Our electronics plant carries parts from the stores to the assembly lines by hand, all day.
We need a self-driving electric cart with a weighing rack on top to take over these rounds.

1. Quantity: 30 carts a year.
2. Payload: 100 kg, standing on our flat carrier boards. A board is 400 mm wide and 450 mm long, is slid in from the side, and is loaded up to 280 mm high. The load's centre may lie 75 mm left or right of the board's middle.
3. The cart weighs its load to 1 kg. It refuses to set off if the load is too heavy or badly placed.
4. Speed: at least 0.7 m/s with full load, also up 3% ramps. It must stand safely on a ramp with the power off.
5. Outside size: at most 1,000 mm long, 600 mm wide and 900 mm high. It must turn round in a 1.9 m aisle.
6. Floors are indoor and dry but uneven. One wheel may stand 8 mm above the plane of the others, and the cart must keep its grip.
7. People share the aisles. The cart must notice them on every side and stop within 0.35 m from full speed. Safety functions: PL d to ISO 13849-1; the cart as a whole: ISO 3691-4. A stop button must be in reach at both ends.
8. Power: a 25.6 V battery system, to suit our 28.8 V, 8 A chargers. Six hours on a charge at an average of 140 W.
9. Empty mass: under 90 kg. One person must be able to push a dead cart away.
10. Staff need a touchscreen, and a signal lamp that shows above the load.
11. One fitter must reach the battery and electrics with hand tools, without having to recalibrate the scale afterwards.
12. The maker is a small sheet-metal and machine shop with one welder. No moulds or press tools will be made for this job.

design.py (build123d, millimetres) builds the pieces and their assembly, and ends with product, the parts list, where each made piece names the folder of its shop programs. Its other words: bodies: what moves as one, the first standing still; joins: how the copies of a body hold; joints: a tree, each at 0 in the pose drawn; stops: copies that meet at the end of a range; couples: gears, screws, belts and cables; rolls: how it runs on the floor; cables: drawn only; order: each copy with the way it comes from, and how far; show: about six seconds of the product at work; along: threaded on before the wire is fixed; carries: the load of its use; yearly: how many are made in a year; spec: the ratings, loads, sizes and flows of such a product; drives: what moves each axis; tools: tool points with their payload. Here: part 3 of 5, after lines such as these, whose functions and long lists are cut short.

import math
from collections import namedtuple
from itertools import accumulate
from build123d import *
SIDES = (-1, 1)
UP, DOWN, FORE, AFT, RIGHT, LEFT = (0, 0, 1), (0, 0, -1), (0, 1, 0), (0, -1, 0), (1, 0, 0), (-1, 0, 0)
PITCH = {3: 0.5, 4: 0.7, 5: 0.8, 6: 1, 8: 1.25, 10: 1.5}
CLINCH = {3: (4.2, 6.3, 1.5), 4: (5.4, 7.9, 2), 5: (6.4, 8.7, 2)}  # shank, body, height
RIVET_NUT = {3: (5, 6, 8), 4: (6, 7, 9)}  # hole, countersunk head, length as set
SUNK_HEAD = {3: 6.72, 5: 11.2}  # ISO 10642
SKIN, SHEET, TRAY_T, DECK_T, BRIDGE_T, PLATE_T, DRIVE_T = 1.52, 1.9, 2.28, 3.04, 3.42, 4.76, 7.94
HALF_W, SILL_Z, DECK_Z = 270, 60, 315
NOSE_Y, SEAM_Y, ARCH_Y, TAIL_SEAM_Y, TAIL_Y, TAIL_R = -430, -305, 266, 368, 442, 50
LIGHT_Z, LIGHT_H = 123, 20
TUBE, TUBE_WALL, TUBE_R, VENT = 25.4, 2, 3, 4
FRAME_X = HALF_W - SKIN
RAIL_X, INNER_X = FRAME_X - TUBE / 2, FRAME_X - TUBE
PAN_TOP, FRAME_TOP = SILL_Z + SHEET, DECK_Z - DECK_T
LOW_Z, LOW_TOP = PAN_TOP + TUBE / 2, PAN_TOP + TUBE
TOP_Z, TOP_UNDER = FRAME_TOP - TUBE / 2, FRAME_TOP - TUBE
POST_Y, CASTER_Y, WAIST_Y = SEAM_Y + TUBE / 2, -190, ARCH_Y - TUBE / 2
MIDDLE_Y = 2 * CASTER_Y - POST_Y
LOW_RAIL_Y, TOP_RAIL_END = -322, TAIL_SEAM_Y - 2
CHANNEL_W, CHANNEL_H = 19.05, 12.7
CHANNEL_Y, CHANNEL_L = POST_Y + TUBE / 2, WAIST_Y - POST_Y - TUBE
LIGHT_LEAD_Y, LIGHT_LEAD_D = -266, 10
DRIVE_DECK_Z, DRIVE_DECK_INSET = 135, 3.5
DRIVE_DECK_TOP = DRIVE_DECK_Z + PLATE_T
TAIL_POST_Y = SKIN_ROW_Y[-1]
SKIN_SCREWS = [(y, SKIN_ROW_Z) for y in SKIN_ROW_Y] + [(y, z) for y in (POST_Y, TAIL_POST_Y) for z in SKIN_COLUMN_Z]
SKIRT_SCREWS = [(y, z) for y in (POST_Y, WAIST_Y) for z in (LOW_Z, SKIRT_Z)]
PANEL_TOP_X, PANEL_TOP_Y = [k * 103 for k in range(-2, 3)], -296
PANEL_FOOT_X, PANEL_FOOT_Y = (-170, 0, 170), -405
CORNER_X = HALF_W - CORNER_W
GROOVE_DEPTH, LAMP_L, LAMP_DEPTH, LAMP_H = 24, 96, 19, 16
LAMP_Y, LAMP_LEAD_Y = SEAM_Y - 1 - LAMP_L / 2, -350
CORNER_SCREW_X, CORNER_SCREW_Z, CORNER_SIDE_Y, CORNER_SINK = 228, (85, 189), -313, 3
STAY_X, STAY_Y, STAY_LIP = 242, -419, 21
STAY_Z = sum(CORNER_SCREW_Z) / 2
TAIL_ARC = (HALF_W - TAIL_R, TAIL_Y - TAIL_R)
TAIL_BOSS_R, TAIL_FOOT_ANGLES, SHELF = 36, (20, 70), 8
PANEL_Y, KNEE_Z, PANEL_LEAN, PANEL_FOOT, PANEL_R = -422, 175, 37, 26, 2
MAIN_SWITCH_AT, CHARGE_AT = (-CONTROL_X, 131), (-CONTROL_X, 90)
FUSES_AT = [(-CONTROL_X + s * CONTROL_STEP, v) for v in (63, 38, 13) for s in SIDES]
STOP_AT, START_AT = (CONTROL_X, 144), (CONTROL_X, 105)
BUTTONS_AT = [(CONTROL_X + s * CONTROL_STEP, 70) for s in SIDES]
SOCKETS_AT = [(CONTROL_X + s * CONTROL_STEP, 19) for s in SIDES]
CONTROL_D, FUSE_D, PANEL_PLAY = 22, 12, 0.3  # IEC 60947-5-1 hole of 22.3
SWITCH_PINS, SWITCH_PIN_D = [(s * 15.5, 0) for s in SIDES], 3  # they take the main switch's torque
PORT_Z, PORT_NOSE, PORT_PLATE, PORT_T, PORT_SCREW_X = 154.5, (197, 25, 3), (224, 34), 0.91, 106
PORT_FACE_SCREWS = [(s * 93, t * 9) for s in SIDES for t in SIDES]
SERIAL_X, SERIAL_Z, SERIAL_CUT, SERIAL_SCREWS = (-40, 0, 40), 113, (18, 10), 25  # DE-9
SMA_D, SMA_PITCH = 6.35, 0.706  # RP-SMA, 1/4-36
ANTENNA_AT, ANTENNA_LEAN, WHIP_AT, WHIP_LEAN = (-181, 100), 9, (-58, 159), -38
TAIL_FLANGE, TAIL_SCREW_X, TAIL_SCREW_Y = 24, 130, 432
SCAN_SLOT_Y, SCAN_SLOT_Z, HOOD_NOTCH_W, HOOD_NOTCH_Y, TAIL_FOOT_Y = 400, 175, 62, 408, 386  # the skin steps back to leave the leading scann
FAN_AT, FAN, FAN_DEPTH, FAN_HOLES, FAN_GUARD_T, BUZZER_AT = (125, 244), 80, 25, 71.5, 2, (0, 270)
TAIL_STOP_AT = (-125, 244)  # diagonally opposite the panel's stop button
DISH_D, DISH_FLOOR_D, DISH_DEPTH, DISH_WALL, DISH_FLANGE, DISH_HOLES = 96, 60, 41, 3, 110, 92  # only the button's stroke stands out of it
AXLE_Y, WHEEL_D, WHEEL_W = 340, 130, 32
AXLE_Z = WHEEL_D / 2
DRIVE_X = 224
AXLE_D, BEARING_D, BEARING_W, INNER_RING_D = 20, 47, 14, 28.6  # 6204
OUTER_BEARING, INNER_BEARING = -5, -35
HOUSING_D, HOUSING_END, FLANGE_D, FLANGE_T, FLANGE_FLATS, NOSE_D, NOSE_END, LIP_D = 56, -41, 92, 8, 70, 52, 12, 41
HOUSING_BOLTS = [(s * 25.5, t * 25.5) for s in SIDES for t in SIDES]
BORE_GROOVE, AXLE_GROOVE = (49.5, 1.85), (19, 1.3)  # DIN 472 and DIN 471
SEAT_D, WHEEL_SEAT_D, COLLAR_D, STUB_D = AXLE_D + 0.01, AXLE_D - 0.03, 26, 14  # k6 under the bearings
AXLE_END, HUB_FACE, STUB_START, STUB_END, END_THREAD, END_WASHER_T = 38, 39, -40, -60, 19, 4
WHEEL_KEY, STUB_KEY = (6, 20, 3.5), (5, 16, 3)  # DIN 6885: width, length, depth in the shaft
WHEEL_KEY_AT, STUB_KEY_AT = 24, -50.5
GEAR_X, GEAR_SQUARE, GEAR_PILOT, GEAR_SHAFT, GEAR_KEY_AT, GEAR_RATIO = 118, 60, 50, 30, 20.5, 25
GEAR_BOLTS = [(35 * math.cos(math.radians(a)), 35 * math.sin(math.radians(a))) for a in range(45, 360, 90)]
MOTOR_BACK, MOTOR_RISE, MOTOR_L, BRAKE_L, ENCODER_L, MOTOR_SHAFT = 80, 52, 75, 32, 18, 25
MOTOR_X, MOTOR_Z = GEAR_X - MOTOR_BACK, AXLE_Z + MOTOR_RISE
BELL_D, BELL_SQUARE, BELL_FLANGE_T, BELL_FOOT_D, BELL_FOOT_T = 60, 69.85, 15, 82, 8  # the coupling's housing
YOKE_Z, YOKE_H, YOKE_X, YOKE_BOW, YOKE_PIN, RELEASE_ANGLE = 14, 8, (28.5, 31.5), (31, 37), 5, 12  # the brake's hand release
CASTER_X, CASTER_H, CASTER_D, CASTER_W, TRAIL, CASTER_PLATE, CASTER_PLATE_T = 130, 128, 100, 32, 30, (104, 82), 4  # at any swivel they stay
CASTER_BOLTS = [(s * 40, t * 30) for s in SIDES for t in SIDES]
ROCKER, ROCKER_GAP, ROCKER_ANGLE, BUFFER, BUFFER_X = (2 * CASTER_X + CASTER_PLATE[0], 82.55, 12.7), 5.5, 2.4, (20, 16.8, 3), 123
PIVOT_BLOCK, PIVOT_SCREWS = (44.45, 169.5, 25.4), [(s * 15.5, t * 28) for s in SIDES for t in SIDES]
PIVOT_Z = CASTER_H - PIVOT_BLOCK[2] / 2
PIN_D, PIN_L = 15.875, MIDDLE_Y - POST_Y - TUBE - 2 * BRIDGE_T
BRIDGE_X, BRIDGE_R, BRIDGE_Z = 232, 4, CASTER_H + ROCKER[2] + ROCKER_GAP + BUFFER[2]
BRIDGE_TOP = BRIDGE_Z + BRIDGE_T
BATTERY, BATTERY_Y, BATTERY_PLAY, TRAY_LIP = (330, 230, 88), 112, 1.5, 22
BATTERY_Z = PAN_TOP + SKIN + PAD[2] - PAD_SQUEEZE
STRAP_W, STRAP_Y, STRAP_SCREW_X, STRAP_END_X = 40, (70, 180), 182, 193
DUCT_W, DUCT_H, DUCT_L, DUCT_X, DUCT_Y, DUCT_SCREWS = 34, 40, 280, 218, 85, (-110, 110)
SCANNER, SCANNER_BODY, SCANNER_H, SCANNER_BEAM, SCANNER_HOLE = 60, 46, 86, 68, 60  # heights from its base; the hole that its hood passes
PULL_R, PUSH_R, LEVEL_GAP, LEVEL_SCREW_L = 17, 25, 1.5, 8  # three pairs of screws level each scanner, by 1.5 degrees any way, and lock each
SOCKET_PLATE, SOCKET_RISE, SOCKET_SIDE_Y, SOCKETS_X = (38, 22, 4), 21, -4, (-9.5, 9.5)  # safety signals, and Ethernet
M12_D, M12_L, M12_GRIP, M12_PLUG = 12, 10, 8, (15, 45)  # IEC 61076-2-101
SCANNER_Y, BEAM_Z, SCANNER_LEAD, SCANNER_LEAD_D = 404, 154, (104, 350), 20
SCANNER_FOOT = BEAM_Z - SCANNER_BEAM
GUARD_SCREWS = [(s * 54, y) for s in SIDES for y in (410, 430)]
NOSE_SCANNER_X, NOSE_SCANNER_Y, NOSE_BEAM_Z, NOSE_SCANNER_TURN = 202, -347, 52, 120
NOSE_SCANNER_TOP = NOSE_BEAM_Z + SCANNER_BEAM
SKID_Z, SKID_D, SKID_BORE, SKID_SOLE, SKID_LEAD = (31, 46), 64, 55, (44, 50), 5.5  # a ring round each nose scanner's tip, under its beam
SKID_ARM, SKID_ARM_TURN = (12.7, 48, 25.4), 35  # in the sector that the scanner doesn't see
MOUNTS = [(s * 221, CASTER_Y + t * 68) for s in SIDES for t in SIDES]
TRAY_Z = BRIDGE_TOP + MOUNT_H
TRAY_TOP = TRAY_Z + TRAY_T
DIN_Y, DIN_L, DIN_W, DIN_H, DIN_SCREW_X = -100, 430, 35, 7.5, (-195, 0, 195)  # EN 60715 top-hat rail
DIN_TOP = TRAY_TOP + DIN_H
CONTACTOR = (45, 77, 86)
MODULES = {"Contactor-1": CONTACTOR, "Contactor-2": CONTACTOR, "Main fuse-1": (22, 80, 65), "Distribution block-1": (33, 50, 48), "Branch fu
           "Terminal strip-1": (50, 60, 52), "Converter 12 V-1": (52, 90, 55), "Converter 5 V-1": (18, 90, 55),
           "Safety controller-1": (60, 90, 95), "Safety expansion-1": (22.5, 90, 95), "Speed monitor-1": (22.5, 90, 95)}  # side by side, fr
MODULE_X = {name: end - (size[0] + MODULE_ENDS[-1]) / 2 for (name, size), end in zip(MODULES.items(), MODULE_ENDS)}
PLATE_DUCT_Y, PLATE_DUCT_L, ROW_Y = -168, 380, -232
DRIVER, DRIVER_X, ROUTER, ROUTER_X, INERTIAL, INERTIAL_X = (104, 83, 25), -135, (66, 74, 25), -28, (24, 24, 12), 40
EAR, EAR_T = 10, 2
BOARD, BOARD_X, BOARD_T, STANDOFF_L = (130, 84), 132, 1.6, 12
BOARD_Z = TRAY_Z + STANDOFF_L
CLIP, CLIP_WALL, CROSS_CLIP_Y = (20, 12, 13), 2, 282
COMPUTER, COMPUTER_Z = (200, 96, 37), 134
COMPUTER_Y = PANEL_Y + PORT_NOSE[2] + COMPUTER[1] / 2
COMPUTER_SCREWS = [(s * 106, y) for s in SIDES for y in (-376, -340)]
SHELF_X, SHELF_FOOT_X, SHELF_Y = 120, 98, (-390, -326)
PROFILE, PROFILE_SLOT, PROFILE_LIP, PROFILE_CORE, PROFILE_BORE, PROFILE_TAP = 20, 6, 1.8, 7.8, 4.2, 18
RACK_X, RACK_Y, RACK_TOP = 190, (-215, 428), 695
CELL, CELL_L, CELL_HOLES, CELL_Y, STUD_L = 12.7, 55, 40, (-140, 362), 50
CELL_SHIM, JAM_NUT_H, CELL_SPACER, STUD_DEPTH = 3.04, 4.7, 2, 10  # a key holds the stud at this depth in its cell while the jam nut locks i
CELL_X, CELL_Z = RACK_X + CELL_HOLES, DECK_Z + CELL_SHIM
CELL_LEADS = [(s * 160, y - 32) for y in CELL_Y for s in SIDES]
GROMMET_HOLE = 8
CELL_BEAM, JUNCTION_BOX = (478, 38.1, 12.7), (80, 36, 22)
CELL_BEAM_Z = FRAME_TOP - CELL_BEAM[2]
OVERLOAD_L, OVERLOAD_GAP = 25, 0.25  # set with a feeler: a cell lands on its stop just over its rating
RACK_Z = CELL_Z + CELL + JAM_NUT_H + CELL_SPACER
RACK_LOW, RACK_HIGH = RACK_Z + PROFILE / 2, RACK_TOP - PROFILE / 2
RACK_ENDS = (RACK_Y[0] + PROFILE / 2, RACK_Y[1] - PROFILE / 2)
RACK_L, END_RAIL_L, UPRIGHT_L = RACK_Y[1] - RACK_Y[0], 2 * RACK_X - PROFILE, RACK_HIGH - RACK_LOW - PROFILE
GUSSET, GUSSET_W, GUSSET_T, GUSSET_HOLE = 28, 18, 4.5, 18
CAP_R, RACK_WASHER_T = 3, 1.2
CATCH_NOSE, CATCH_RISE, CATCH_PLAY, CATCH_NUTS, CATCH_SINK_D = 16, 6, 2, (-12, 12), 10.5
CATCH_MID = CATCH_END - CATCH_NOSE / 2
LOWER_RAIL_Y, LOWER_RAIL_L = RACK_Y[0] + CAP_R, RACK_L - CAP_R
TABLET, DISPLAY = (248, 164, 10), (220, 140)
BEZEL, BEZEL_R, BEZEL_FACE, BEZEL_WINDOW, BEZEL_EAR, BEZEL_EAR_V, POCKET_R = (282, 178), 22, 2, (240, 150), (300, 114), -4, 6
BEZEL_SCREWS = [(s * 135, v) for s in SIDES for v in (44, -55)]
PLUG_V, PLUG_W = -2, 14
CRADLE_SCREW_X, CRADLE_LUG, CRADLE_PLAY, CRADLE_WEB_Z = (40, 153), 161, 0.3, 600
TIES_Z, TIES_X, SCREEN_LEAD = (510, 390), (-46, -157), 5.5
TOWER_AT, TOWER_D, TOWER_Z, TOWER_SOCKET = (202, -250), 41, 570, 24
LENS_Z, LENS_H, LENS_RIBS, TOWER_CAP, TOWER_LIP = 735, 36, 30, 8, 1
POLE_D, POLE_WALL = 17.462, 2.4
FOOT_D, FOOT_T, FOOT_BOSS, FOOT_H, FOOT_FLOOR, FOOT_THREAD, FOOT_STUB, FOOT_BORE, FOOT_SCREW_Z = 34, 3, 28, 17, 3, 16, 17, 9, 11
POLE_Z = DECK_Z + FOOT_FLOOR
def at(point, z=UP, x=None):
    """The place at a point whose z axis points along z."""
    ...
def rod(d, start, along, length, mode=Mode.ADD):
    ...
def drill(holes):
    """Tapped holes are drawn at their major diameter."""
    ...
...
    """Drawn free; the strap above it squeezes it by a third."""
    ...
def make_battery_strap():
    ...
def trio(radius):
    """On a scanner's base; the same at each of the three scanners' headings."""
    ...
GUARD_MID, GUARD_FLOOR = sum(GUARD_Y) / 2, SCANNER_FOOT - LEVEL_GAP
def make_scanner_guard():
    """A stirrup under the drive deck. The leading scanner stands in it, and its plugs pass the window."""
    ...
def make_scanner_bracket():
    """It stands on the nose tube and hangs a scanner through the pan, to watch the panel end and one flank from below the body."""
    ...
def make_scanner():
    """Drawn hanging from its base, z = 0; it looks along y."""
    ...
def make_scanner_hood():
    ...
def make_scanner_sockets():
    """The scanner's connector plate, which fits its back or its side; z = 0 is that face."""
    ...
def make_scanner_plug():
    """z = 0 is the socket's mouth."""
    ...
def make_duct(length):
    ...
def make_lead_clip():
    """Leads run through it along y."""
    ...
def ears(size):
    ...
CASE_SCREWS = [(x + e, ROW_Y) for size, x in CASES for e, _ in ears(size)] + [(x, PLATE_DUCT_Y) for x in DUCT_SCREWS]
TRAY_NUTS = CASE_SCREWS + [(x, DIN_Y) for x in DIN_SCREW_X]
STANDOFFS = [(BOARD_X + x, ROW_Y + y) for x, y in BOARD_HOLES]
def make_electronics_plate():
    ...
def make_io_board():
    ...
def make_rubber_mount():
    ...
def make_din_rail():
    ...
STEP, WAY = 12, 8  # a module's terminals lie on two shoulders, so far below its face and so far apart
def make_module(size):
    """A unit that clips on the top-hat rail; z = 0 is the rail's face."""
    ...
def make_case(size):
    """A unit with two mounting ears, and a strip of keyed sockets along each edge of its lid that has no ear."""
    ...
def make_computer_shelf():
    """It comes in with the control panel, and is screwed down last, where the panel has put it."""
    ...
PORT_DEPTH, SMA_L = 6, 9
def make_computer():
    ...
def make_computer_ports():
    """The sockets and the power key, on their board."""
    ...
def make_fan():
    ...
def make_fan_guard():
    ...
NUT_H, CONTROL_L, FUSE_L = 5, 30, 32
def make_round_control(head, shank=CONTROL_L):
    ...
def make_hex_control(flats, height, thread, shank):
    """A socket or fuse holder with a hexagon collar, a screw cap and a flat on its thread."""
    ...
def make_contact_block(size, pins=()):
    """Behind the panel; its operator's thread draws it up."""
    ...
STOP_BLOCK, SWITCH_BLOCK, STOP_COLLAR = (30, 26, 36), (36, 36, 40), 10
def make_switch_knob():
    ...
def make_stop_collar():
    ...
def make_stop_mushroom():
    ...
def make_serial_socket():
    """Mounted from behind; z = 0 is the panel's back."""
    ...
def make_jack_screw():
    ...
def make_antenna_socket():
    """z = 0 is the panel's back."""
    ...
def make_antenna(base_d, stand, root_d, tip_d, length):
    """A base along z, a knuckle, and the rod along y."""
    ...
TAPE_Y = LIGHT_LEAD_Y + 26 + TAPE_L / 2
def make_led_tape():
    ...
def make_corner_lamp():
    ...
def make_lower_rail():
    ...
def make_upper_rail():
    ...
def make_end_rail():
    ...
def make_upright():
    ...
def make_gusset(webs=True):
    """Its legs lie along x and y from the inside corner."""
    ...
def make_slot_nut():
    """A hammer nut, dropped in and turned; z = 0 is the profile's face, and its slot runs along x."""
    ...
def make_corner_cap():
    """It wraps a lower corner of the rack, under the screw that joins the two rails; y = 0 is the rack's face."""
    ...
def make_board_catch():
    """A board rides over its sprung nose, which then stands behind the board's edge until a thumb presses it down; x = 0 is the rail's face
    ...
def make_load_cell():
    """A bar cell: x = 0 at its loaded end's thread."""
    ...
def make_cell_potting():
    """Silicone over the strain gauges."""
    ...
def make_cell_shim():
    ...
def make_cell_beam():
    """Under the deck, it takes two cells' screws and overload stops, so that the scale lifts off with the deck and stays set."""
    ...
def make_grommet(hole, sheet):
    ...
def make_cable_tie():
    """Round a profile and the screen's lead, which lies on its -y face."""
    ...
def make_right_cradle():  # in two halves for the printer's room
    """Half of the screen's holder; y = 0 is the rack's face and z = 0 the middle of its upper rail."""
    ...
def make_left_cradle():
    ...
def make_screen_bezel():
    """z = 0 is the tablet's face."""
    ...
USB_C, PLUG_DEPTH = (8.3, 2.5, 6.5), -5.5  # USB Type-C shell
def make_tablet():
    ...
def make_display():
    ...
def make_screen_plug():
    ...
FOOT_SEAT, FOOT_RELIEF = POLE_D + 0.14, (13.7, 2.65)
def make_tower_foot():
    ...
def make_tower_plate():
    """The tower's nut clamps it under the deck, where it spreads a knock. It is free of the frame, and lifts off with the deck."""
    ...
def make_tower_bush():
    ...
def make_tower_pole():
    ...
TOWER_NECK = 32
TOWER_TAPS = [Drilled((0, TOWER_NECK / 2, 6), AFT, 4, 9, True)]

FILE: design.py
def make_tower_body():
    top = LENS_Z - TOWER_Z
    with BuildPart() as part:
        revolve(turned([(FOOT_SEAT, 0), (TOWER_NECK - 2, 0), (TOWER_NECK, 1), (TOWER_NECK, 12), (TOWER_D - 1, 13), (TOWER_D - 1, 20), (TOWER_D + 3, 21), (TOWER_D + 3, 32), (TOWER_D + 1, 32),
                        (TOWER_D + 1, 34), (TOWER_D + 3, 34), (TOWER_D + 3, 42), (TOWER_D, 44), (TOWER_D, top), (0, top), (0, TOWER_SOCKET + 10), (FOOT_BORE, TOWER_SOCKET + 10),
                        (FOOT_BORE, TOWER_SOCKET), (FOOT_SEAT, TOWER_SOCKET)]), Axis.Z)
        drill(TOWER_TAPS)
    return part.part


def make_tower_lens():
    with BuildPart() as part:
        with BuildSketch():
            Circle(TOWER_D / 2)
            Circle(TOWER_D / 2 - 3, mode=Mode.SUBTRACT)
            with PolarLocations(TOWER_D / 2 + 1, LENS_RIBS):
                Circle(1.4, mode=Mode.SUBTRACT)
        extrude(amount=LENS_H)
    return part.part


def make_tower_cap():
    r = TOWER_D / 2 + TOWER_LIP
    with BuildPart() as part:
        revolve(outline([(0, 0), (r, 0), (r, TOWER_CAP - 1), (0, TOWER_CAP)], Plane.XZ, {2: 3}), Axis.Z)
    return part.part


# ---------------------------------------------------------------- standard fasteners

BUTTON_HEAD = {3: (5.7, 1.65, 2), 4: (7.6, 2.2, 2.5), 5: (9.5, 2.75, 3), 8: (14, 4.4, 5)}  # ISO 7380: head, height, key
CAP_HEAD = {4: (7, 4, 3), 5: (8.5, 5, 4), 6: (10, 6, 5)}  # ISO 4762
RIVET_NECK = 4  # unthreaded


def shank(d, length):
    return [(0, -length), (0.8 * d, -length), (d, 0.1 * d - length)]


def make_button_screw(d, length):
    head, height, key = BUTTON_HEAD[d]
    with BuildPart() as part:
        with BuildSketch(Plane.XZ):
            with BuildLine():
                Polyline((0.22 * head, height), (0, height), *[(a / 2, z) for a, z in shank(d, length)], (d / 2, 0), (head / 2, 0), (head / 2, 0.15 * height))
                RadiusArc((head / 2, 0.15 * height), (0.22 * head, height), -0.6 * head)
            make_face()
        revolve(axis=Axis.Z)
        extrude(hexagon(key, height), -0.6 * height, mode=Mode.SUBTRACT)
    return part.part


def make_cap_screw(d, length):
    head, height, key = CAP_HEAD[d]
    with BuildPart() as part:
        revolve(turned([*shank(d, length), (d, 0), (head, 0), (head, 0.9 * height), (0.9 * head, height), (0, height)]), Axis.Z)
        extrude(hexagon(key, height), -0.55 * height, mode=Mode.SUBTRACT)
    return part.part


def make_sunk_screw(d, length):
    head, key = SUNK_HEAD[d], BUTTON_HEAD[d][2]
    with BuildPart() as part:
        revolve(turned([*shank(d, length), (d, (d - head) / 2), (head, 0), (0, 0)]), Axis.Z)
        extrude(hexagon(key, 0), -0.65 * key, mode=Mode.SUBTRACT)
    return part.part


def make_hex_bolt(length):
    with BuildPart() as part:
        revolve(turned([*shank(8, length), (8, 0), (0, 0)]), Axis.Z)
        extrude(hexagon(13, 0), 5.3)
    return part.part


def make_stud(d, length, key=0):
    with BuildPart() as part:
        revolve(turned([*shank(d, length), (d, 0), (0, 0)]), Axis.Z)
        if key:
            extrude(hexagon(key, 0), -key, mode=Mode.SUBTRACT)
    return part.part


def make_nut(d, flats, height, collar=0):
    with BuildPart() as part:
        extrude(hexagon(flats, 0), height)
        rod(flats - 0.8, (0, 0, 0), UP, height + collar)
        Hole(d / 2)
    return part.part


def make_rivet_nut(d):  # without the bulge that it forms behind the wall
    body, head, length = RIVET_NUT[d]
    with BuildPart() as part:
        revolve(turned([(d + 0.6, 0), (head, 0), (body, (body - head) / 2), (body, -length), (d, -length), (d, -RIVET_NECK), (d + 0.6, -RIVET_NECK)]), Axis.Z)
    return part.part


def make_clinch_nut(d):
    neck, body, height = CLINCH[d]
    with BuildPart() as part:
        revolve(turned([(d, -0.9), (neck, -0.9), (neck, 0), (body, 0), (body, height), (d, height)]), Axis.Z)
    return part.part


# ---------------------------------------------------------------- places

def sided(side, x, y, z, about=FORE):
    """A place on the right, or the same turned over on the left."""
    return Location((side * x, y, z), tuple(180 * a * (side < 0) for a in about))


def on_axle(side, along, facing=1):
    return at((side * (DRIVE_X + along), AXLE_Y, AXLE_Z), (side * facing, 0, 0), UP)


def on_gearbox(side, along=0):
    return on_axle(side, GEAR_X - DRIVE_X + along)


def on_motor(side, z=0):
    return Pos(side * MOTOR_X, AXLE_Y, MOTOR_Z + z)


def on_rocker(x, y, z, facing=UP):
    return at((x, CASTER_Y + y, z), facing)


def on_rail(module):
    return Pos(MODULE_X[module], DIN_Y, DIN_TOP)


def on_side(side, thickness, y=0, z=0):
    return at((FRAME_X if side > 0 else -FRAME_X - thickness, y, z), RIGHT)


def on_slope(spot, w=0):
    return at(slope(*spot, w), SLOPE_OUT)


def behind_slope(spot):
    return at(slope(*spot, -SHEET), tuple(-a for a in SLOPE_OUT))


def on_face(x, z, out=0):
    return at((x, PANEL_Y - out, z), AFT)


def on_screen(x=0, v=0, w=0):
    return at(screen(x, v, w), SCREEN_OUT)


def in_corner(point, first, second):
    return at(point, tuple(Vector(first).cross(Vector(second))), first)


def way(place):
    """Where a place's z axis points."""
    return [round(a, 6) for a in Plane(place).z_dir]


RACK_INSIDE = RACK_X - PROFILE / 2
TOP_GUSSETS = [in_corner((s * RACK_INSIDE, RACK_ENDS[1] - PROFILE / 2, RACK_HIGH), (-s, 0, 0), AFT) for s in SIDES]
TOP_GUSSETS += [in_corner((s * RACK_INSIDE, RACK_ENDS[1], RACK_HIGH - PROFILE / 2), (-s, 0, 0), DOWN) for s in SIDES]
POST_GUSSETS = [in_corner((s * PROFILE / 2, RACK_ENDS[0], RACK_LOW + PROFILE / 2), (s, 0, 0), UP) for s in SIDES]
RACK_ANGLES = [in_corner((s * RACK_INSIDE, RACK_ENDS[1] - PROFILE / 2, RACK_LOW), (-s, 0, 0), AFT) for s in SIDES]
SLOT_NUTS = [g * leg for g in TOP_GUSSETS + POST_GUSSETS + RACK_ANGLES for leg in (at((GUSSET_HOLE, 0, 0), FORE), at((0, GUSSET_HOLE, 0), RIGHT))]
SLOT_NUTS += [at((s * x, RACK_Y[0], RACK_HIGH), AFT) for s in SIDES for x in CRADLE_SCREW_X]
SLOT_NUTS += [at((s * PROFILE / 2, RACK_ENDS[0], CRADLE_WEB_Z), (s, 0, 0), UP) for s in SIDES]
CATCHES = [sided(s, RACK_X + PROFILE / 2, sum(CELL_Y) / 2 - s * CATCH_MID, RACK_LOW, UP) for s in SIDES]  # both noses at the board's middle
SLOT_NUTS += [place * at((0, y, 0), RIGHT) for place in CATCHES for y in CATCH_NUTS]
UPRIGHTS = [(s * RACK_X, RACK_ENDS[1]) for s in SIDES] + [(0, RACK_ENDS[0])]
RACK_SCREWS = [at((s * (RACK_X + PROFILE / 2), y, RACK_HIGH), (s, 0, 0)) for y in RACK_ENDS for s in SIDES]
RACK_SCREWS += [at((x, y, RACK_Z), DOWN) for x, y in UPRIGHTS] + [Pos(0, RACK_ENDS[0], RACK_TOP)]
TIES = [Pos(0, RACK_ENDS[0], z) for z in TIES_Z] + [at((x, RACK_ENDS[0], RACK_LOW), RIGHT, DOWN) for x in TIES_X]
CASTER_BOLTS_AT = [(s * CASTER_X + x, CASTER_Y + y) for s in SIDES for x, y in CASTER_BOLTS]
COVER_SCREWS = [at((s * HALF_W, y, z), (s, 0, 0)) for s in SIDES for y, z in SKIN_SCREWS + SKIRT_SCREWS]
CORNER_SCREWS = [at((s * CORNER_SCREW_X, NOSE_Y + CORNER_SINK, z), AFT) for s in SIDES for z in CORNER_SCREW_Z] + [at((s * HALF_W, CORNER_SIDE_Y, LOW_Z), (s, 0, 0)) for s in SIDES]
TAIL_INSERTS = [p for s in SIDES for p in [at((*tail_boss(a, s), DRIVE_DECK_TOP), DOWN) for a in TAIL_FOOT_ANGLES] + [Pos(*tail_boss(45, s), FRAME_TOP)]]
FAN_PLACE = at((FAN_AT[0], TAIL_Y - SKIN, FAN_AT[1]), AFT)
DISH_PLACE = at((TAIL_STOP_AT[0], TAIL_Y, TAIL_STOP_AT[1]), FORE, LEFT)
STOP_PLACES = [(on_slope(STOP_AT), SHEET), (DISH_PLACE * Pos(0, 0, -DISH_DEPTH), DISH_WALL)]  # with the wall that each clamps
BUZZER_PLACE = at((BUZZER_AT[0], TAIL_Y, BUZZER_AT[1]), FORE)
PANEL_NUTS = [behind_slope(spot) for spot in NUT_CONTROLS] + [at((BUZZER_AT[0], TAIL_Y - SKIN, BUZZER_AT[1]), AFT)]
SKIN_NUTS = [place * Pos(0, 0, -SKIN) for place in COVER_SCREWS] + [Pos(x, PANEL_TOP_Y, FRAME_TOP) for x in PANEL_TOP_X]
DECK_NUTS = [Pos(x, y, FRAME_TOP) for x, y in DECK_SCREWS] + [at((s * FRAME_X, CORNER_SIDE_Y, LOW_Z), (s, 0, 0)) for s in SIDES]
NOSE_SCANNERS = [Pos(s * NOSE_SCANNER_X, NOSE_SCANNER_Y, NOSE_SCANNER_TOP) * Rot(0, 0, -s * NOSE_SCANNER_TURN) for s in SIDES]
SCANNERS = [Pos(0, SCANNER_Y, SCANNER_FOOT) * Rot(0, 180, 0), *NOSE_SCANNERS]
SCANNER_SOCKETS = [SCANNERS[0] * at((-SCANNER / 2, SOCKET_SIDE_Y, -SOCKET_RISE), LEFT)]
SCANNER_SOCKETS += [place * at((0, -SCANNER / 2, -SOCKET_RISE), AFT, (s, 0, 0)) for s, place in zip(SIDES, NOSE_SCANNERS)]
SCANNER_PLUGS = [place * Pos(x, 0, SOCKET_PLATE[2] + M12_L) for place in SCANNER_SOCKETS for x in SOCKETS_X]
SKIDS = [Pos(s * NOSE_SCANNER_X, NOSE_SCANNER_Y) * Rot(0, 0, s * SKID_ARM_TURN) for s in SIDES]
HIGH_TUBE_Z = TOP_UNDER - TUBE / 2
DECK_CLIPS = [at((x, y, FRAME_TOP), DOWN) for x, _ in CELL_LEADS[2:] for y in (220, 80, -60)] + [at((s * 100, CELL_LEADS[0][1], FRAME_TOP), DOWN, FORE) for s in SIDES]
TUBE_CLIPS = [at((s * 130, WAIST_Y, HIGH_TUBE_Z - TUBE / 2), DOWN, FORE) for s in SIDES]
TAIL_CLIPS = [at((x, y, DRIVE_DECK_TOP), UP, across) for x, y, across in ((224.5, 316, RIGHT), (184, SCANNER_LEAD[1], FORE), (203, 316, RIGHT), (110, CROSS_CLIP_Y, FORE), (-60, CROSS_CLIP_Y, FORE), (TAIL_STOP_AT[0], 308, RIGHT))]
SET_SCREW_L, WASHER_T = 5, 1.6

if __name__ == "__main__":
    bottom_rail, post, tail_post, cross_tube = make_bottom_rail(), make_post(), make_tail_post(), make_cross_tube()
    light_channel, cell_block, drive_plate, corner_stay = make_light_channel(), make_cell_block(), make_drive_plate(), make_corner_stay()

    tube_plug, battery_pad, channel_grommet, lead_clip = make_tube_plug(), make_battery_pad(), make_grommet(LIGHT_LEAD_D, TUBE_WALL), make_lead_clip()
    housing, axle, coupling_housing, outer_ring, inner_ring = make_bearing_housing(), make_axle(), make_coupling_housing(), make_outer_ring(), make_ring(AXLE_D, INNER_RING_D, BEARING_W)
    bore_circlip, axle_circlip = make_circlip(42, BORE_GROOVE[0], 1.75), make_circlip(AXLE_GROOVE[0], 24.2, 1.2)
    wheel_key, coupling_key, coupling_hub, spider = make_key(WHEEL_KEY, AXLE_D), make_key(STUB_KEY, STUB_D), make_coupling_hub(), make_spider()
    gearbox, gearbox_output, gearbox_input = make_gearbox(), make_gearbox_output(), make_gearbox_input()
    stator, rotor, brake, encoder, yoke, handle = make_motor_stator(), make_motor_rotor(), make_brake(), make_encoder(), make_brake_yoke(), make_brake_handle()
    wheel_hub, tyre, axle_washer = make_wheel_hub(), make_tyre(), make_ring(8.4, 23, END_WASHER_T)
    caster_plate, caster_fork, caster_wheel, pivot_bush, buffer = make_caster_plate(), make_caster_fork(), make_caster_wheel(), make_pivot_bush(), make_buffer()
    scanner, scanner_hood, scanner_bracket, cell_beam = make_scanner(), make_scanner_hood(), make_scanner_bracket(), make_cell_beam()
    scanner_sockets, scanner_plug, scanner_skid, skid_arm = make_scanner_sockets(), make_scanner_plug(), make_scanner_skid(), make_skid_arm()
    stop_collar, stop_mushroom, stop_contacts, level_screw = make_stop_collar(), make_stop_mushroom(), make_contact_block(STOP_BLOCK), make_stud(4, LEVEL_SCREW_L, 2)
    strap, duct, rubber_mount, contactor = make_battery_strap(), make_duct(DUCT_L), make_rubber_mount(), make_module(CONTACTOR)
    side_skin, skirt, diffuser, led_tape, corner_lamp, tail_corner = make_side_skin(), make_skirt(), make_diffuser(), make_led_tape(), make_corner_lamp(), make_tail_corner()
    push_button = make_round_control([(27, 0), (27, 3), (24, 5), (19, 5), (19, 4), (18, 4), (18, 6), (0, 6.5)])
    fuse_holder, service_socket = make_hex_control(20, 9, FUSE_D, FUSE_L), make_hex_control(27, 12, CONTROL_D, CONTROL_L)
    panel_nut, fuse_nut, serial_socket, jack_screw = make_nut(CONTROL_D, 25, NUT_H), make_nut(FUSE_D, 14, 3), make_serial_socket(), make_jack_screw()
    lower_rail, upper_rail, end_rail, upright = make_lower_rail(), make_upper_rail(), make_end_rail(), make_upright()
    gusset, post_gusset, rack_angle, slot_nut, corner_cap, cable_tie = make_gusset(), make_gusset(), make_gusset(False), make_slot_nut(), make_corner_cap(), make_cable_tie()
    board_catch = make_board_catch()
    load_cell, potting, cell_shim, cell_spacer, grommet = make_load_cell(), make_cell_potting(), make_cell_shim(), make_ring(5.3, 15, CELL_SPACER), make_grommet(GROMMET_HOLE, DECK_T)
    button = {size: make_button_screw(*size) for size in ((3, 6), (3, 10), (3, 12), (3, 16), (4, 8), (4, 10), (4, 12), (4, 35), (5, 8), (5, 10), (5, 35), (8, 20), (8, 30))}
    cap = {size: make_cap_screw(*size) for size in ((4, 12), (4, 16), (5, 16), (5, 30), (6, 35))}
    sunk = {size: make_sunk_screw(*size) for size in ((3, 8), (3, 12), (5, 35))}
    clinch, rivet_nut = {d: make_clinch_nut(d) for d in CLINCH}, {d: make_rivet_nut(d) for d in RIVET_NUT}
    pin_washer, shelf_washer, large_washer, fan_nut = make_ring(8.4, 16, WASHER_T), make_ring(4.3, 12, WASHER_T), make_ring(5.3, 15, RACK_WASHER_T), make_nut(4, 7, 3.2, 1.8)
    caster_bolt, pin_bolt, overload_screw, overload_nut = make_hex_bolt(16), make_hex_bolt(20), make_stud(10, OVERLOAD_L, 5), make_nut(10, 16, 5)
    cell_stud, jam_nut, rack_nut, set_screw = make_stud(5, STUD_L, 2.5), make_nut(5, 8, JAM_NUT_H), make_nut(5, 8, 4.7, 1.5), make_stud(4, SET_SCREW_L, 2)
    insert, standoff = make_ring(3, 4, -6), make_ring(3, CLINCH[3][0], STANDOFF_L)

    assembly = Compound(children=[
        *[sided(s, RAIL_X, LOW_RAIL_Y, LOW_Z) * bottom_rail for s in SIDES],  # Bottom rail
        Pos(-RAIL_X, SEAM_Y, TOP_Z) * make_left_top_rail(),  # Left top rail-1
        Pos(RAIL_X, SEAM_Y, TOP_Z) * make_right_top_rail(),  # Right top rail-1
        *[sided(s, RAIL_X, y, LOW_TOP, UP) * post for y in (POST_Y, WAIST_Y) for s in SIDES],  # Post
        *[sided(s, RAIL_X, TAIL_POST_Y, DRIVE_DECK_TOP, UP) * tail_post for s in SIDES],  # Tail post
        Pos(0, POST_Y, LOW_Z) * make_nose_tube(),  # Nose tube-1
        *[Pos(0, y, z) * cross_tube for y, z in ((MIDDLE_Y, LOW_Z), (WAIST_Y, LOW_Z), (WAIST_Y, HIGH_TUBE_Z))],  # Cross tube
        Pos(0, POST_Y, TOP_Z) * make_panel_beam(),  # Panel beam-1
        *[sided(s, FRAME_X - CHANNEL_H, CHANNEL_Y, LIGHT_Z) * light_channel for s in SIDES],  # Light channel
        *[sided(s, INNER_X - TUBE / 2, y, CELL_BEAM_Z - CELL_BLOCK_T, UP) * cell_block for s, y in CELLS],  # Cell block
        Pos(0, 0, SILL_Z) * make_floor_pan(),  # Floor pan-1
        Pos(0, CASTER_Y, BRIDGE_Z) * make_caster_bridge(),  # Caster bridge-1
        Pos(0, 0, DRIVE_DECK_Z) * make_drive_deck(),  # Drive deck-1
        *[at((x, AXLE_Y, AXLE_Z), LEFT, UP) * drive_plate for x in (DRIVE_T - DRIVE_X, DRIVE_X)],  # Drive plate
        at((0, ARCH_Y, (LOW_Z + DRIVE_DECK_Z) / 2), FORE) * make_bulkhead(),  # Bulkhead-1
        *[sided(s, STAY_X, STAY_Y, STAY_Z) * corner_stay for s in SIDES],  # Corner stay
        Pos(0, BATTERY_Y, PAN_TOP) * make_battery_tray(),  # Battery tray-1
        *[at((s * RAIL_X, y, z), FORE) * tube_plug for y, z in ((ARCH_Y, LOW_Z), (TOP_RAIL_END, TOP_Z)) for s in SIDES],  # Tube plug
        *[place * scanner_skid for place in SKIDS],  # Scanner skid
        *[place * Pos(0, SKID_D / 2, SILL_Z) * skid_arm for place in SKIDS],  # Skid arm
        *[place * rivet_nut[4] for place in SKIN_NUTS],  # Skin nut
        *[place * rivet_nut[3] for place in DECK_NUTS],  # Deck nut
        *[at((s * CORNER_SCREW_X, STAY_Y + SHEET, z), FORE) * clinch[3] for s in SIDES for z in CORNER_SCREW_Z],  # Stay nut
        *[at((x, y, SILL_Z), DOWN) * clinch[4] for x, y in DUCT_SCREWS_AT],  # Duct nut
        *[Pos(x, y, LOW_TOP) * rivet_nut[4] for x, y in BRACKET_SCREWS_AT],  # Scanner nut
        *[at((x, y, BRIDGE_Z), DOWN) * clinch[5] for x, y in MOUNTS],  # Mount nut
        *[at((s * (FRAME_X - CHANNEL_H + TUBE_WALL), LIGHT_LEAD_Y, LIGHT_Z), (-s, 0, 0)) * channel_grommet for s in SIDES],  # Channel grommet
        *[place * lead_clip for place in TAIL_CLIPS + TUBE_CLIPS + DECK_CLIPS],  # Lead clip

        *[on_axle(s, 0) * coupling_housing for s in SIDES],  # Coupling housing
        *[on_gearbox(s) * gearbox for s in SIDES],  # Gearbox
        *[on_gearbox(s) * gearbox_output for s in SIDES],  # Gearbox output
        *[sided(s, MOTOR_X, AXLE_Y, AXLE_Z, UP) * gearbox_input for s in SIDES],  # Gearbox input
        *[sided(s, MOTOR_X, AXLE_Y, AXLE_Z, UP) * at(CLAMP_SCREW, AFT) * cap[4, 12] for s in SIDES],  # Clamp screw
        *[on_gearbox(s, BELL_FOOT_T) * Pos(x, y) * cap[5, 16] for s in SIDES for x, y in GEAR_BOLTS],  # Gearbox screw
        *[on_motor(s) * stator for s in SIDES],  # Motor stator
        *[on_motor(s) * rotor for s in SIDES],  # Motor rotor
        *[on_motor(s, MOTOR_L) * brake for s in SIDES],  # Brake
        *[on_motor(s, MOTOR_L + YOKE_Z) * yoke for s in SIDES],  # Brake yoke
        *[on_motor(s, MOTOR_L + YOKE_Z) * handle for s in SIDES],  # Brake handle
        *[on_motor(s, MOTOR_L + BRAKE_L) * encoder for s in SIDES],  # Encoder
        *[on_motor(s, 8) * Pos(x, y) * cap[4, 16] for s in SIDES for x, y in GEAR_BOLTS],  # Motor screw
        *[p * coupling_key for s in SIDES for p in (on_gearbox(s, GEAR_KEY_AT), on_axle(s, STUB_KEY_AT))],  # Coupling key
        *[p * coupling_hub for s in SIDES for p in (on_gearbox(s, GEAR_SHAFT), on_axle(s, STUB_END, -1))],  # Coupling hub
        *[on_gearbox(s, GEAR_SHAFT) * spider for s in SIDES],  # Coupling spider
        *[on_axle(s, 0) * housing for s in SIDES],  # Bearing housing
        *[on_axle(s, FLANGE_T) * Pos(x, y) * button[8, 30] for s in SIDES for x, y in HOUSING_BOLTS],  # Housing screw
        *[on_axle(s, z) * outer_ring for s in SIDES for z in (OUTER_BEARING, INNER_BEARING)],  # Bearing outer ring
        *[on_axle(s, z) * inner_ring for s in SIDES for z in (OUTER_BEARING, INNER_BEARING)],  # Bearing inner ring
        *[on_axle(s, INNER_BEARING, -1) * bore_circlip for s in SIDES],  # Bore circlip
        *[on_axle(s, INNER_BEARING, -1) * axle_circlip for s in SIDES],  # Axle circlip
        *[on_axle(s, 0) * axle for s in SIDES],  # Axle
        *[on_axle(s, WHEEL_KEY_AT) * wheel_key for s in SIDES],  # Wheel key
        *[on_axle(s, 0) * wheel_hub for s in SIDES],  # Wheel hub
        *[on_axle(s, 0) * tyre for s in SIDES],  # Tyre
        *[on_axle(s, HUB_FACE) * axle_washer for s in SIDES],  # Axle washer
        *[on_axle(s, HUB_FACE + END_WASHER_T) * button[8, 20] for s in SIDES],  # Axle screw

        on_rocker(0, 0, CASTER_H) * make_rocker_beam(),  # Rocker beam-1
        on_rocker(0, 0, PIVOT_Z) * make_pivot_block(),  # Pivot block-1
        *[on_rocker(x, y, CASTER_H - PIVOT_BLOCK[2], DOWN) * cap[6, 35] for x, y in PIVOT_SCREWS],  # Pivot screw
        *[on_rocker(0, s * PIVOT_BLOCK[1] / 2, PIVOT_Z, (0, s, 0)) * pivot_bush for s in SIDES],  # Pivot bush
        on_rocker(0, 0, PIVOT_Z, FORE) * make_rocker_pin(),  # Rocker pin-1
        *[on_rocker(0, s * (PIN_L / 2 + BRIDGE_T), PIVOT_Z, (0, s, 0)) * pin_washer for s in SIDES],  # Pin washer
        *[on_rocker(0, s * (PIN_L / 2 + BRIDGE_T + WASHER_T), PIVOT_Z, (0, s, 0)) * pin_bolt for s in SIDES],  # Pin bolt
        *[on_rocker(s * BUFFER_X, 0, BRIDGE_Z) * buffer for s in SIDES],  # Rocker buffer
        *[Pos(s * CASTER_X, CASTER_Y, CASTER_H) * caster_plate for s in SIDES],  # Caster plate
        *[Pos(s * CASTER_X, CASTER_Y, CASTER_H) * caster_fork for s in SIDES],  # Caster fork
        *[at((s * CASTER_X, CASTER_Y - TRAIL, CASTER_D / 2), RIGHT) * caster_wheel for s in SIDES],  # Caster wheel
        *[at((x, y, CASTER_H - CASTER_PLATE_T), DOWN) * caster_bolt for x, y in CASTER_BOLTS_AT],  # Caster bolt

        *[Pos(0, y, PAN_TOP + SKIN) * battery_pad for y in STRAP_Y],  # Battery pad
        Pos(0, BATTERY_Y, BATTERY_Z) * make_battery(),  # Battery-1
        *[Pos(0, y, PAN_TOP) * strap for y in STRAP_Y],  # Battery strap
        *[at((x, y, SILL_Z), DOWN) * clinch[5] for x, y in STRAP_SCREWS],  # Strap nut
        *[Pos(x, y, PAN_TOP + TRAY_T) * button[5, 8] for x, y in STRAP_SCREWS],  # Strap screw
        *[Pos(s * DUCT_X, DUCT_Y, PAN_TOP) * duct for s in SIDES],  # Cable duct
        *[Pos(x, y, PAN_TOP + 2) * button[4, 8] for x, y in DUCT_SCREWS_AT],  # Duct screw
        Pos(0, GUARD_MID) * make_scanner_guard(),  # Scanner guard-1
        *[place * scanner for place in SCANNERS],  # Scanner
        *[place * scanner_hood for place in SCANNERS],  # Scanner hood
        *[place * scanner_sockets for place in SCANNER_SOCKETS],  # Scanner sockets
        *[place * scanner_plug for place in SCANNER_PLUGS],  # Scanner plug
        *[Pos(s * NOSE_SCANNER_X, 0) * scanner_bracket for s in SIDES],  # Scanner bracket
        *[place * Pos(x, y, LEVEL_GAP + DECK_T) * button[3, 10] for place in SCANNERS for x, y in trio(PULL_R)],  # Scanner base screw
        *[place * Pos(x, y, LEVEL_SCREW_L) * level_screw for place in SCANNERS for x, y in trio(PUSH_R)],  # Levelling screw
        *[Pos(x, y, LOW_TOP + DECK_T) * button[4, 12] for x, y in BRACKET_SCREWS_AT],  # Bracket screw
        *[at((x, y, DRIVE_DECK_Z - DECK_T), DOWN) * button[5, 8] for x, y in GUARD_SCREWS],  # Guard screw
        Pos(*SCANNER_LEAD, DRIVE_DECK_Z) * make_grommet(SCANNER_LEAD_D, PLATE_T),  # Scanner grommet-1

        *[Pos(x, y, BRIDGE_TOP) * rubber_mount for x, y in MOUNTS],  # Rubber mount
        Pos(0, 0, TRAY_Z) * make_electronics_plate(),  # Electronics plate-1
        *[Pos(x, y, TRAY_TOP) * button[5, 8] for x, y in MOUNTS],  # Mount screw
        *[at((x, y, TRAY_Z), DOWN) * clinch[4] for x, y in TRAY_NUTS],  # Plate nut
        *[Pos(x, y, TRAY_TOP + EAR_T) * button[4, 8] for x, y in CASE_SCREWS],  # Case screw
        Pos(0, DIN_Y, TRAY_TOP) * make_din_rail(),  # Mounting rail-1
        *[Pos(x, DIN_Y, TRAY_TOP + 1) * button[4, 8] for x in DIN_SCREW_X],  # Rail screw
        *[on_rail(f"Contactor-{n}") * contactor for n in (1, 2)],  # Contactor
        on_rail("Main fuse-1") * make_module(MODULES["Main fuse-1"]),  # Main fuse-1
        on_rail("Distribution block-1") * make_module(MODULES["Distribution block-1"]),  # Distribution block-1
        on_rail("Branch fuses-1") * make_module(MODULES["Branch fuses-1"]),  # Branch fuses-1
        on_rail("Charge relay-1") * make_module(MODULES["Charge relay-1"]),  # Charge relay-1
        on_rail("Terminal strip-1") * make_module(MODULES["Terminal strip-1"]),  # Terminal strip-1
        on_rail("Converter 12 V-1") * make_module(MODULES["Converter 12 V-1"]),  # Converter 12 V-1
        on_rail("Converter 5 V-1") * make_module(MODULES["Converter 5 V-1"]),  # Converter 5 V-1
        on_rail("Safety controller-1") * make_module(MODULES["Safety controller-1"]),  # Safety controller-1
        on_rail("Safety expansion-1") * make_module(MODULES["Safety expansion-1"]),  # Safety expansion-1
        on_rail("Speed monitor-1") * make_module(MODULES["Speed monitor-1"]),  # Speed monitor-1
        at((0, PLATE_DUCT_Y, TRAY_TOP), UP, FORE) * make_duct(PLATE_DUCT_L),  # Plate duct-1
        Pos(DRIVER_X, ROW_Y, TRAY_TOP) * make_case(DRIVER),  # Motor driver-1
        Pos(ROUTER_X, ROW_Y, TRAY_TOP) * make_case(ROUTER),  # Router-1
        Pos(INERTIAL_X, ROW_Y, TRAY_TOP) * make_case(INERTIAL),  # Inertial sensor-1
        *[Pos(x, y, TRAY_Z) * standoff for x, y in STANDOFFS],  # Standoff
        Pos(BOARD_X, ROW_Y, BOARD_Z) * make_io_board(),  # IO board-1
        *[Pos(x, y, BOARD_Z + BOARD_T) * button[3, 6] for x, y in STANDOFFS],  # Board screw
        Pos(0, sum(SHELF_Y) / 2, PAN_TOP) * make_computer_shelf(),  # Computer shelf-1
        *[at((x, y, COMPUTER_Z - SHEET), DOWN) * clinch[4] for x, y in COMPUTER_SCREWS],  # Shelf nut
        *[Pos(x, y, PAN_TOP + SHEET) * clinch[4] for x, y in SHELF_SCREWS],  # Shelf foot nut
        *[at((x, y, SILL_Z), DOWN) * shelf_washer for x, y in SHELF_SCREWS],  # Shelf washer
        *[at((x, y, SILL_Z - WASHER_T), DOWN) * button[4, 8] for x, y in SHELF_SCREWS],  # Shelf screw
        Pos(0, COMPUTER_Y, COMPUTER_Z) * make_computer(),  # Computer-1
        Pos(0, COMPUTER_Y, COMPUTER_Z) * make_computer_ports(),  # Computer ports-1
        *[Pos(x, y, COMPUTER_Z + EAR_T) * button[4, 8] for x, y in COMPUTER_SCREWS],  # Computer screw

        Pos(0, 0, 0) * make_control_panel(),  # Control panel-1
        *[Pos(x, PANEL_TOP_Y, PANEL_TOP) * button[4, 12] for x in PANEL_TOP_X],  # Panel screw
        *[at((x, PANEL_FOOT_Y, SILL_Z), DOWN) * button[4, 8] for x in PANEL_FOOT_X],  # Panel foot screw
        *[Pos(x, PANEL_FOOT_Y, PAN_TOP + SHEET) * clinch[4] for x in PANEL_FOOT_X],  # Panel foot nut
        on_slope(MAIN_SWITCH_AT) * make_switch_knob(),  # Main switch knob-1
        behind_slope(MAIN_SWITCH_AT) * make_contact_block(SWITCH_BLOCK, SWITCH_PINS),  # Main switch-1
        *[place * stop_collar for place, _ in STOP_PLACES],  # Stop collar
        *[place * stop_mushroom for place, _ in STOP_PLACES],  # Stop button
        *[place * at((0, 0, -wall), DOWN) * stop_contacts for place, wall in STOP_PLACES],  # Stop contacts
        on_slope(CHARGE_AT) * make_hex_control(32, 12, CONTROL_D, CONTROL_L),  # Charge socket-1
        on_slope(START_AT) * make_round_control([(24.5, 0), (24.5, 2), (23, 3), (18, 3), (18, 4), (0, 4.5)]),  # Start button-1
        *[on_slope(spot) * push_button for spot in BUTTONS_AT],  # Push button
        *[on_slope(spot) * service_socket for spot in SOCKETS_AT],  # Service socket
        *[place * panel_nut for place in PANEL_NUTS],  # Panel nut
        *[on_slope(spot) * fuse_holder for spot in FUSES_AT],  # Fuse holder
        *[behind_slope(spot) * fuse_nut for spot in FUSES_AT],  # Fuse holder nut
        on_face(0, PORT_Z) * make_port_plate(),  # Port plate-1
        *[at((s * PORT_SCREW_X, PANEL_Y + SHEET, PORT_Z), FORE) * clinch[3] for s in SIDES],  # Port nut
        *[on_face(s * PORT_SCREW_X, PORT_Z, PORT_T) * button[3, 6] for s in SIDES],  # Port screw
        *[on_face(x, PORT_Z + z, PORT_T) * button[3, 6] for x, z in PORT_FACE_SCREWS],  # Face screw
        *[on_face(x, SERIAL_Z, -SHEET) * serial_socket for x in SERIAL_X],  # Serial socket
        *[on_face(x, SERIAL_Z) * jack_screw for x in JACK_SCREWS_X],  # Jack screw
        on_face(*ANTENNA_AT, -SHEET) * make_antenna_socket(),  # Antenna socket-1
        on_face(*ANTENNA_AT) * make_nut(SMA_D, 8, 2),  # Antenna nut-1
        on_face(*ANTENNA_AT, 2) * Rot(0, 0, -ANTENNA_LEAN) * make_antenna(12, 30, 13, 9, 166),  # Antenna-1
        on_face(*WHIP_AT) * Rot(0, 0, -WHIP_LEAN) * make_antenna(10, 33, 7, 5, 142),  # Whip antenna-1

        Pos(0, TAIL_Y) * make_tail_skin(),  # Tail skin-1
        *[at((s * TAIL_SCREW_X, TAIL_FOOT_Y, DRIVE_DECK_Z), DOWN) * button[4, 10] for s in SIDES],  # Tail screw
        *[Pos(s * TAIL_SCREW_X, TAIL_FOOT_Y, DRIVE_DECK_TOP + SKIN) * clinch[4] for s in SIDES],  # Tail foot nut
        DISH_PLACE * make_stop_dish(),  # Stop dish-1
        *[DISH_PLACE * Pos(x, y) * button[4, 12] for x, y in DISH_SCREWS],  # Dish screw
        *[DISH_PLACE * at((x, y, -SKIN - DISH_WALL), DOWN) * fan_nut for x, y in DISH_SCREWS],  # Dish nut
        *[at((s * TAIL_SCREW_X, TAIL_SCREW_Y, FRAME_TOP - SKIN), DOWN) * clinch[3] for s in SIDES],  # Tail nut
        FAN_PLACE * make_fan(),  # Fan-1
        *[at((FAN_AT[0] + x, TAIL_Y, FAN_AT[1] + z), FORE) * button[4, 35] for x, z in FAN_SCREWS],  # Fan screw
        FAN_PLACE * Pos(0, 0, FAN_DEPTH) * make_fan_guard(),  # Fan guard-1
        *[FAN_PLACE * Pos(x, y, FAN_DEPTH + FAN_GUARD_T) * fan_nut for x, y in FAN_SCREWS],  # Fan nut
        BUZZER_PLACE * make_round_control([(29, 0), (29, 3), (26, 5), (6, 5), (6, 2), (0, 2)]),  # Buzzer-1
        *[Location((s * TAIL_ARC[0], TAIL_ARC[1], 0), (0, 0, 45 - 45 * s)) * tail_corner for s in SIDES],  # Tail corner
        *[place * insert for place in TAIL_INSERTS],  # Corner insert
        *[at((x, y, DRIVE_DECK_Z), DOWN) * button[3, 10] for x, y in TAIL_FEET],  # Tail corner screw
        Pos(-CORNER_X, 0) * make_left_corner(),  # Left corner-1
        Pos(CORNER_X, 0) * make_right_corner(),  # Right corner-1
        *[place * button[3, 12] for place in CORNER_SCREWS],  # Corner screw
        *[sided(s, HALF_W - GROOVE_DEPTH, LAMP_Y, LIGHT_Z) * corner_lamp for s in SIDES],  # Corner lamp
        *[sided(s, FRAME_X - CHANNEL_H + TUBE_WALL, TAPE_Y, LIGHT_Z) * led_tape for s in SIDES],  # LED tape

        *[on_side(s, DIFFUSER_T, (SEAM_Y + ARCH_Y) / 2, LIGHT_Z) * diffuser for s in SIDES],  # Diffuser
        *[on_side(s, SKIN) * side_skin for s in SIDES],  # Side skin
        *[on_side(s, SKIN) * skirt for s in SIDES],  # Skirt
        *[place * button[4, 12] for place in COVER_SCREWS],  # Skin screw
        Pos(0, 0, FRAME_TOP) * make_deck(),  # Deck-1
        *[Pos(x, y, DECK_Z) * sunk[3, 12] for x, y in DECK_SCREWS],  # Deck screw
        *[Pos(x, y, DECK_Z) * sunk[3, 8] for x, y in DECK_TAIL_SCREWS],  # Deck tail screw
        *[Pos(x, y, FRAME_TOP) * grommet for x, y in CELL_LEADS],  # Grommet

        *[Pos(0, y, CELL_BEAM_Z) * cell_beam for y in CELL_Y],  # Cell beam
        *[at((s * RACK_X, y, CELL_Z - OVERLOAD_GAP - OVERLOAD_L), DOWN) * overload_screw for s, y in CELLS],  # Overload screw
        *[at((s * RACK_X, y, CELL_BEAM_Z), DOWN) * overload_nut for s, y in CELLS],  # Overload nut
        at((0, CELL_Y[0], CELL_BEAM_Z), DOWN) * make_case(JUNCTION_BOX),  # Junction box-1
        *[at((x, CELL_Y[0], CELL_BEAM_Z - EAR_T), DOWN) * button[4, 10] for x, _ in ears(JUNCTION_BOX)],  # Junction box screw
        *[Pos(s * CELL_X, y, DECK_Z) * cell_shim for s, y in CELLS],  # Cell shim
        *[sided(s, RACK_X, y, CELL_Z, UP) * load_cell for s, y in CELLS],  # Load cell
        *[sided(s, RACK_X, y, CELL_Z, UP) * potting for s, y in CELLS],  # Cell potting
        *[Pos(s * CELL_X, y, CELL_Z + CELL) * cap[5, 30] for s, y in CELLS],  # Cell screw
        *[Pos(s * RACK_X, y, CELL_Z + CELL - STUD_DEPTH + STUD_L) * cell_stud for s, y in CELLS],  # Cell stud
        *[Pos(s * RACK_X, y, CELL_Z + CELL) * jam_nut for s, y in CELLS],  # Jam nut
        *[Pos(s * RACK_X, y, RACK_Z - CELL_SPACER) * cell_spacer for s, y in CELLS],  # Cell spacer
        *[Pos(s * RACK_X, y, RACK_Z + PROFILE) * large_washer for s, y in CELLS],  # Rack washer
        *[Pos(s * RACK_X, y, RACK_Z + PROFILE + RACK_WASHER_T) * rack_nut for s, y in CELLS],  # Rack nut
        *[at((s * RACK_X, LOWER_RAIL_Y, RACK_LOW), FORE) * lower_rail for s in SIDES],  # Lower rail
        *[at((s * RACK_X, RACK_Y[0], RACK_HIGH), FORE) * upper_rail for s in SIDES],  # Upper rail
        *[at((-END_RAIL_L / 2, y, z), RIGHT) * end_rail for z in (RACK_LOW, RACK_HIGH) for y in RACK_ENDS],  # End rail
        *[Pos(x, y, RACK_Z + PROFILE) * upright for x, y in UPRIGHTS],  # Upright
        *[place * large_washer for place in RACK_SCREWS],  # Slot washer
        *[place * Pos(0, 0, RACK_WASHER_T) * button[5, 35] for place in RACK_SCREWS],  # Rack screw
        *[place * gusset for place in TOP_GUSSETS],  # Top gusset
        *[place * post_gusset for place in POST_GUSSETS],  # Post gusset
        *[place * rack_angle for place in RACK_ANGLES],  # Rack angle
        *[place * board_catch for place in CATCHES],  # Board catch
        *[place * slot_nut for place in SLOT_NUTS],  # Slot nut
        *[place * Pos(0, 0, GUSSET_T) * button[5, 10] for place in SLOT_NUTS],  # Slot screw
        *[sided(s, RACK_X, RACK_Y[0], RACK_LOW) * corner_cap for s in SIDES],  # Corner cap
        *[at((s * (RACK_X + PROFILE / 2 + DECK_T), RACK_ENDS[0], RACK_LOW), (s, 0, 0)) * sunk[5, 35] for s in SIDES],  # Corner cap screw
        *[place * cable_tie for place in TIES],  # Cable tie

        Pos(0, RACK_Y[0], RACK_HIGH) * make_left_cradle(),  # Left cradle-1
        Pos(0, RACK_Y[0], RACK_HIGH) * make_right_cradle(),  # Right cradle-1
        *[on_screen(x, v, -TABLET[2]) * insert for x, v in BEZEL_SCREWS],  # Cradle insert
        on_screen() * make_tablet(),  # Tablet-1
        on_screen() * make_display(),  # Display-1
        on_screen() * make_screen_bezel(),  # Screen bezel-1
        *[on_screen(x, v, BEZEL_FACE) * button[3, 16] for x, v in BEZEL_SCREWS],  # Bezel screw
        on_screen(-TABLET[0] / 2, PLUG_V, PLUG_DEPTH) * make_screen_plug(),  # Screen plug-1

        Pos(*TOWER_AT, DECK_Z) * make_tower_foot(),  # Tower foot-1
        Pos(*TOWER_AT, FRAME_TOP - PLATE_T) * make_tower_plate(),  # Tower plate-1
        at((*TOWER_AT, FRAME_TOP - PLATE_T), DOWN) * make_nut(FOOT_THREAD, 24, 8),  # Tower nut-1
        Pos(*TOWER_AT, POLE_Z) * make_tower_bush(),  # Tower bush-1
        Pos(*TOWER_AT, POLE_Z) * make_tower_pole(),  # Tower pole-1
        Pos(*TOWER_AT, TOWER_Z) * make_tower_body(),  # Tower body-1
        Pos(*TOWER_AT, LENS_Z) * make_tower_lens(),  # Tower lens-1
        Pos(*TOWER_AT, LENS_Z + LENS_H) * make_tower_cap(),  # Tower cap-1
        *[at((TOWER_AT[0], TOWER_AT[1] + POLE_D / 2 + SET_SCREW_L, z), FORE) * set_screw for z in (DECK_Z + FOOT_SCREW_Z, TOWER_Z + TOWER_TAPS[0].at[2])],  # Tower screw
    ])


# ---------------------------------------------------------------- pieces

WHITE, BLUE, FRAME_GREY, BLACK, ZINC, AMBER = "#e4e5ec paint", "#143c8c paint", "#b4b6b8 paint", "black plastic", "zinc steel", "#ffd08a plastic"
STEEL, SHEET_STEEL, SHEET_ALU, EXTRUDED = "mild steel S235", "steel DC01", "aluminium 5052-H32", "aluminium 6063-T6"


def thread(male, d, pitch, start, end):
    return {"male": male, "d": d, "pitch": pitch, "from": list(start), "to": list(end)}


def taps(holes):
    return [thread(False, h.d, PITCH[h.d], h.at, [p + a * h.depth for p, a in zip(h.at, h.along)]) for h in holes]


def axial(male, d, pitch, z0, z1):
    return [thread(male, d, pitch, (0, 0, z0), (0, 0, z1))]


def made(name, material, finish, **more):
    return {name: {"folder": name.lower().replace(" ", "_"), "material": material, "finish": finish, **more}}


def unit(name, sold_as, finish, material, grams, threads=None, **more):
    return {name: {"bought": sold_as, "finish": finish, "material": material, "grams": grams, **({"threads": threads} if threads else {}), **more}}


MOTOR = "brushless servo motor 60 mm 24 V 200 W 3000 rpm IP54, with two-channel sin/cos safety encoder 1024 periods (PL d) and spring brake 24 V 0.8 Nm with a latching hand release and its switch"
REDUCER = "right-angle planetary gearbox 60 mm 25:1, 14 mm keyed shaft"
COUPLING = "jaw coupling size 19, 40 x 50, steel clamp hubs 14 mm with keyway, spider 64 Shore D, 26 Nm rated and 52 Nm peak"
WHEEL = "drive wheel 130 x 32, polyurethane 92 Shore A on a keyed hub, 150 kg"
CASTER = "swivel castor 100 x 32, offset 30, plate holes 80 x 60, ball bearings, 150 kg"
LASER_SCANNER = "safety laser scanner 270 degrees, 24 V 4 W, two safety outputs, four field-select inputs and Ethernet, sockets at its back or side"
EMBEDDED = "passively cooled computer 12 V 30 W"
STOP = "emergency stop button 22 mm, 40 mm mushroom, two NC contacts 24 V 6 A"
ISOLATOR = "rotary main switch 22 mm, 48 V 63 A"
TOWER = "signal tower 40 mm, one red LED tier, 24 V 1 W, with terminals"
TOUCHSCREEN = "tablet computer 10.1 inch, 5 V 10 W"
BAR_CELL = "bar load cell 55 x 12.7 x 12.7, 50 kg, 5 V"
CONTROL_THREAD, SHORT_THREAD = axial(True, CONTROL_D, 1, 0, -CONTROL_L), axial(True, CONTROL_D, 1, 0, -STEP)
BLOCK_THREAD = axial(False, CONTROL_D, 1, 0, STEP)
ANTENNA_THREAD = axial(False, SMA_D, SMA_PITCH, 0, SMA_L)
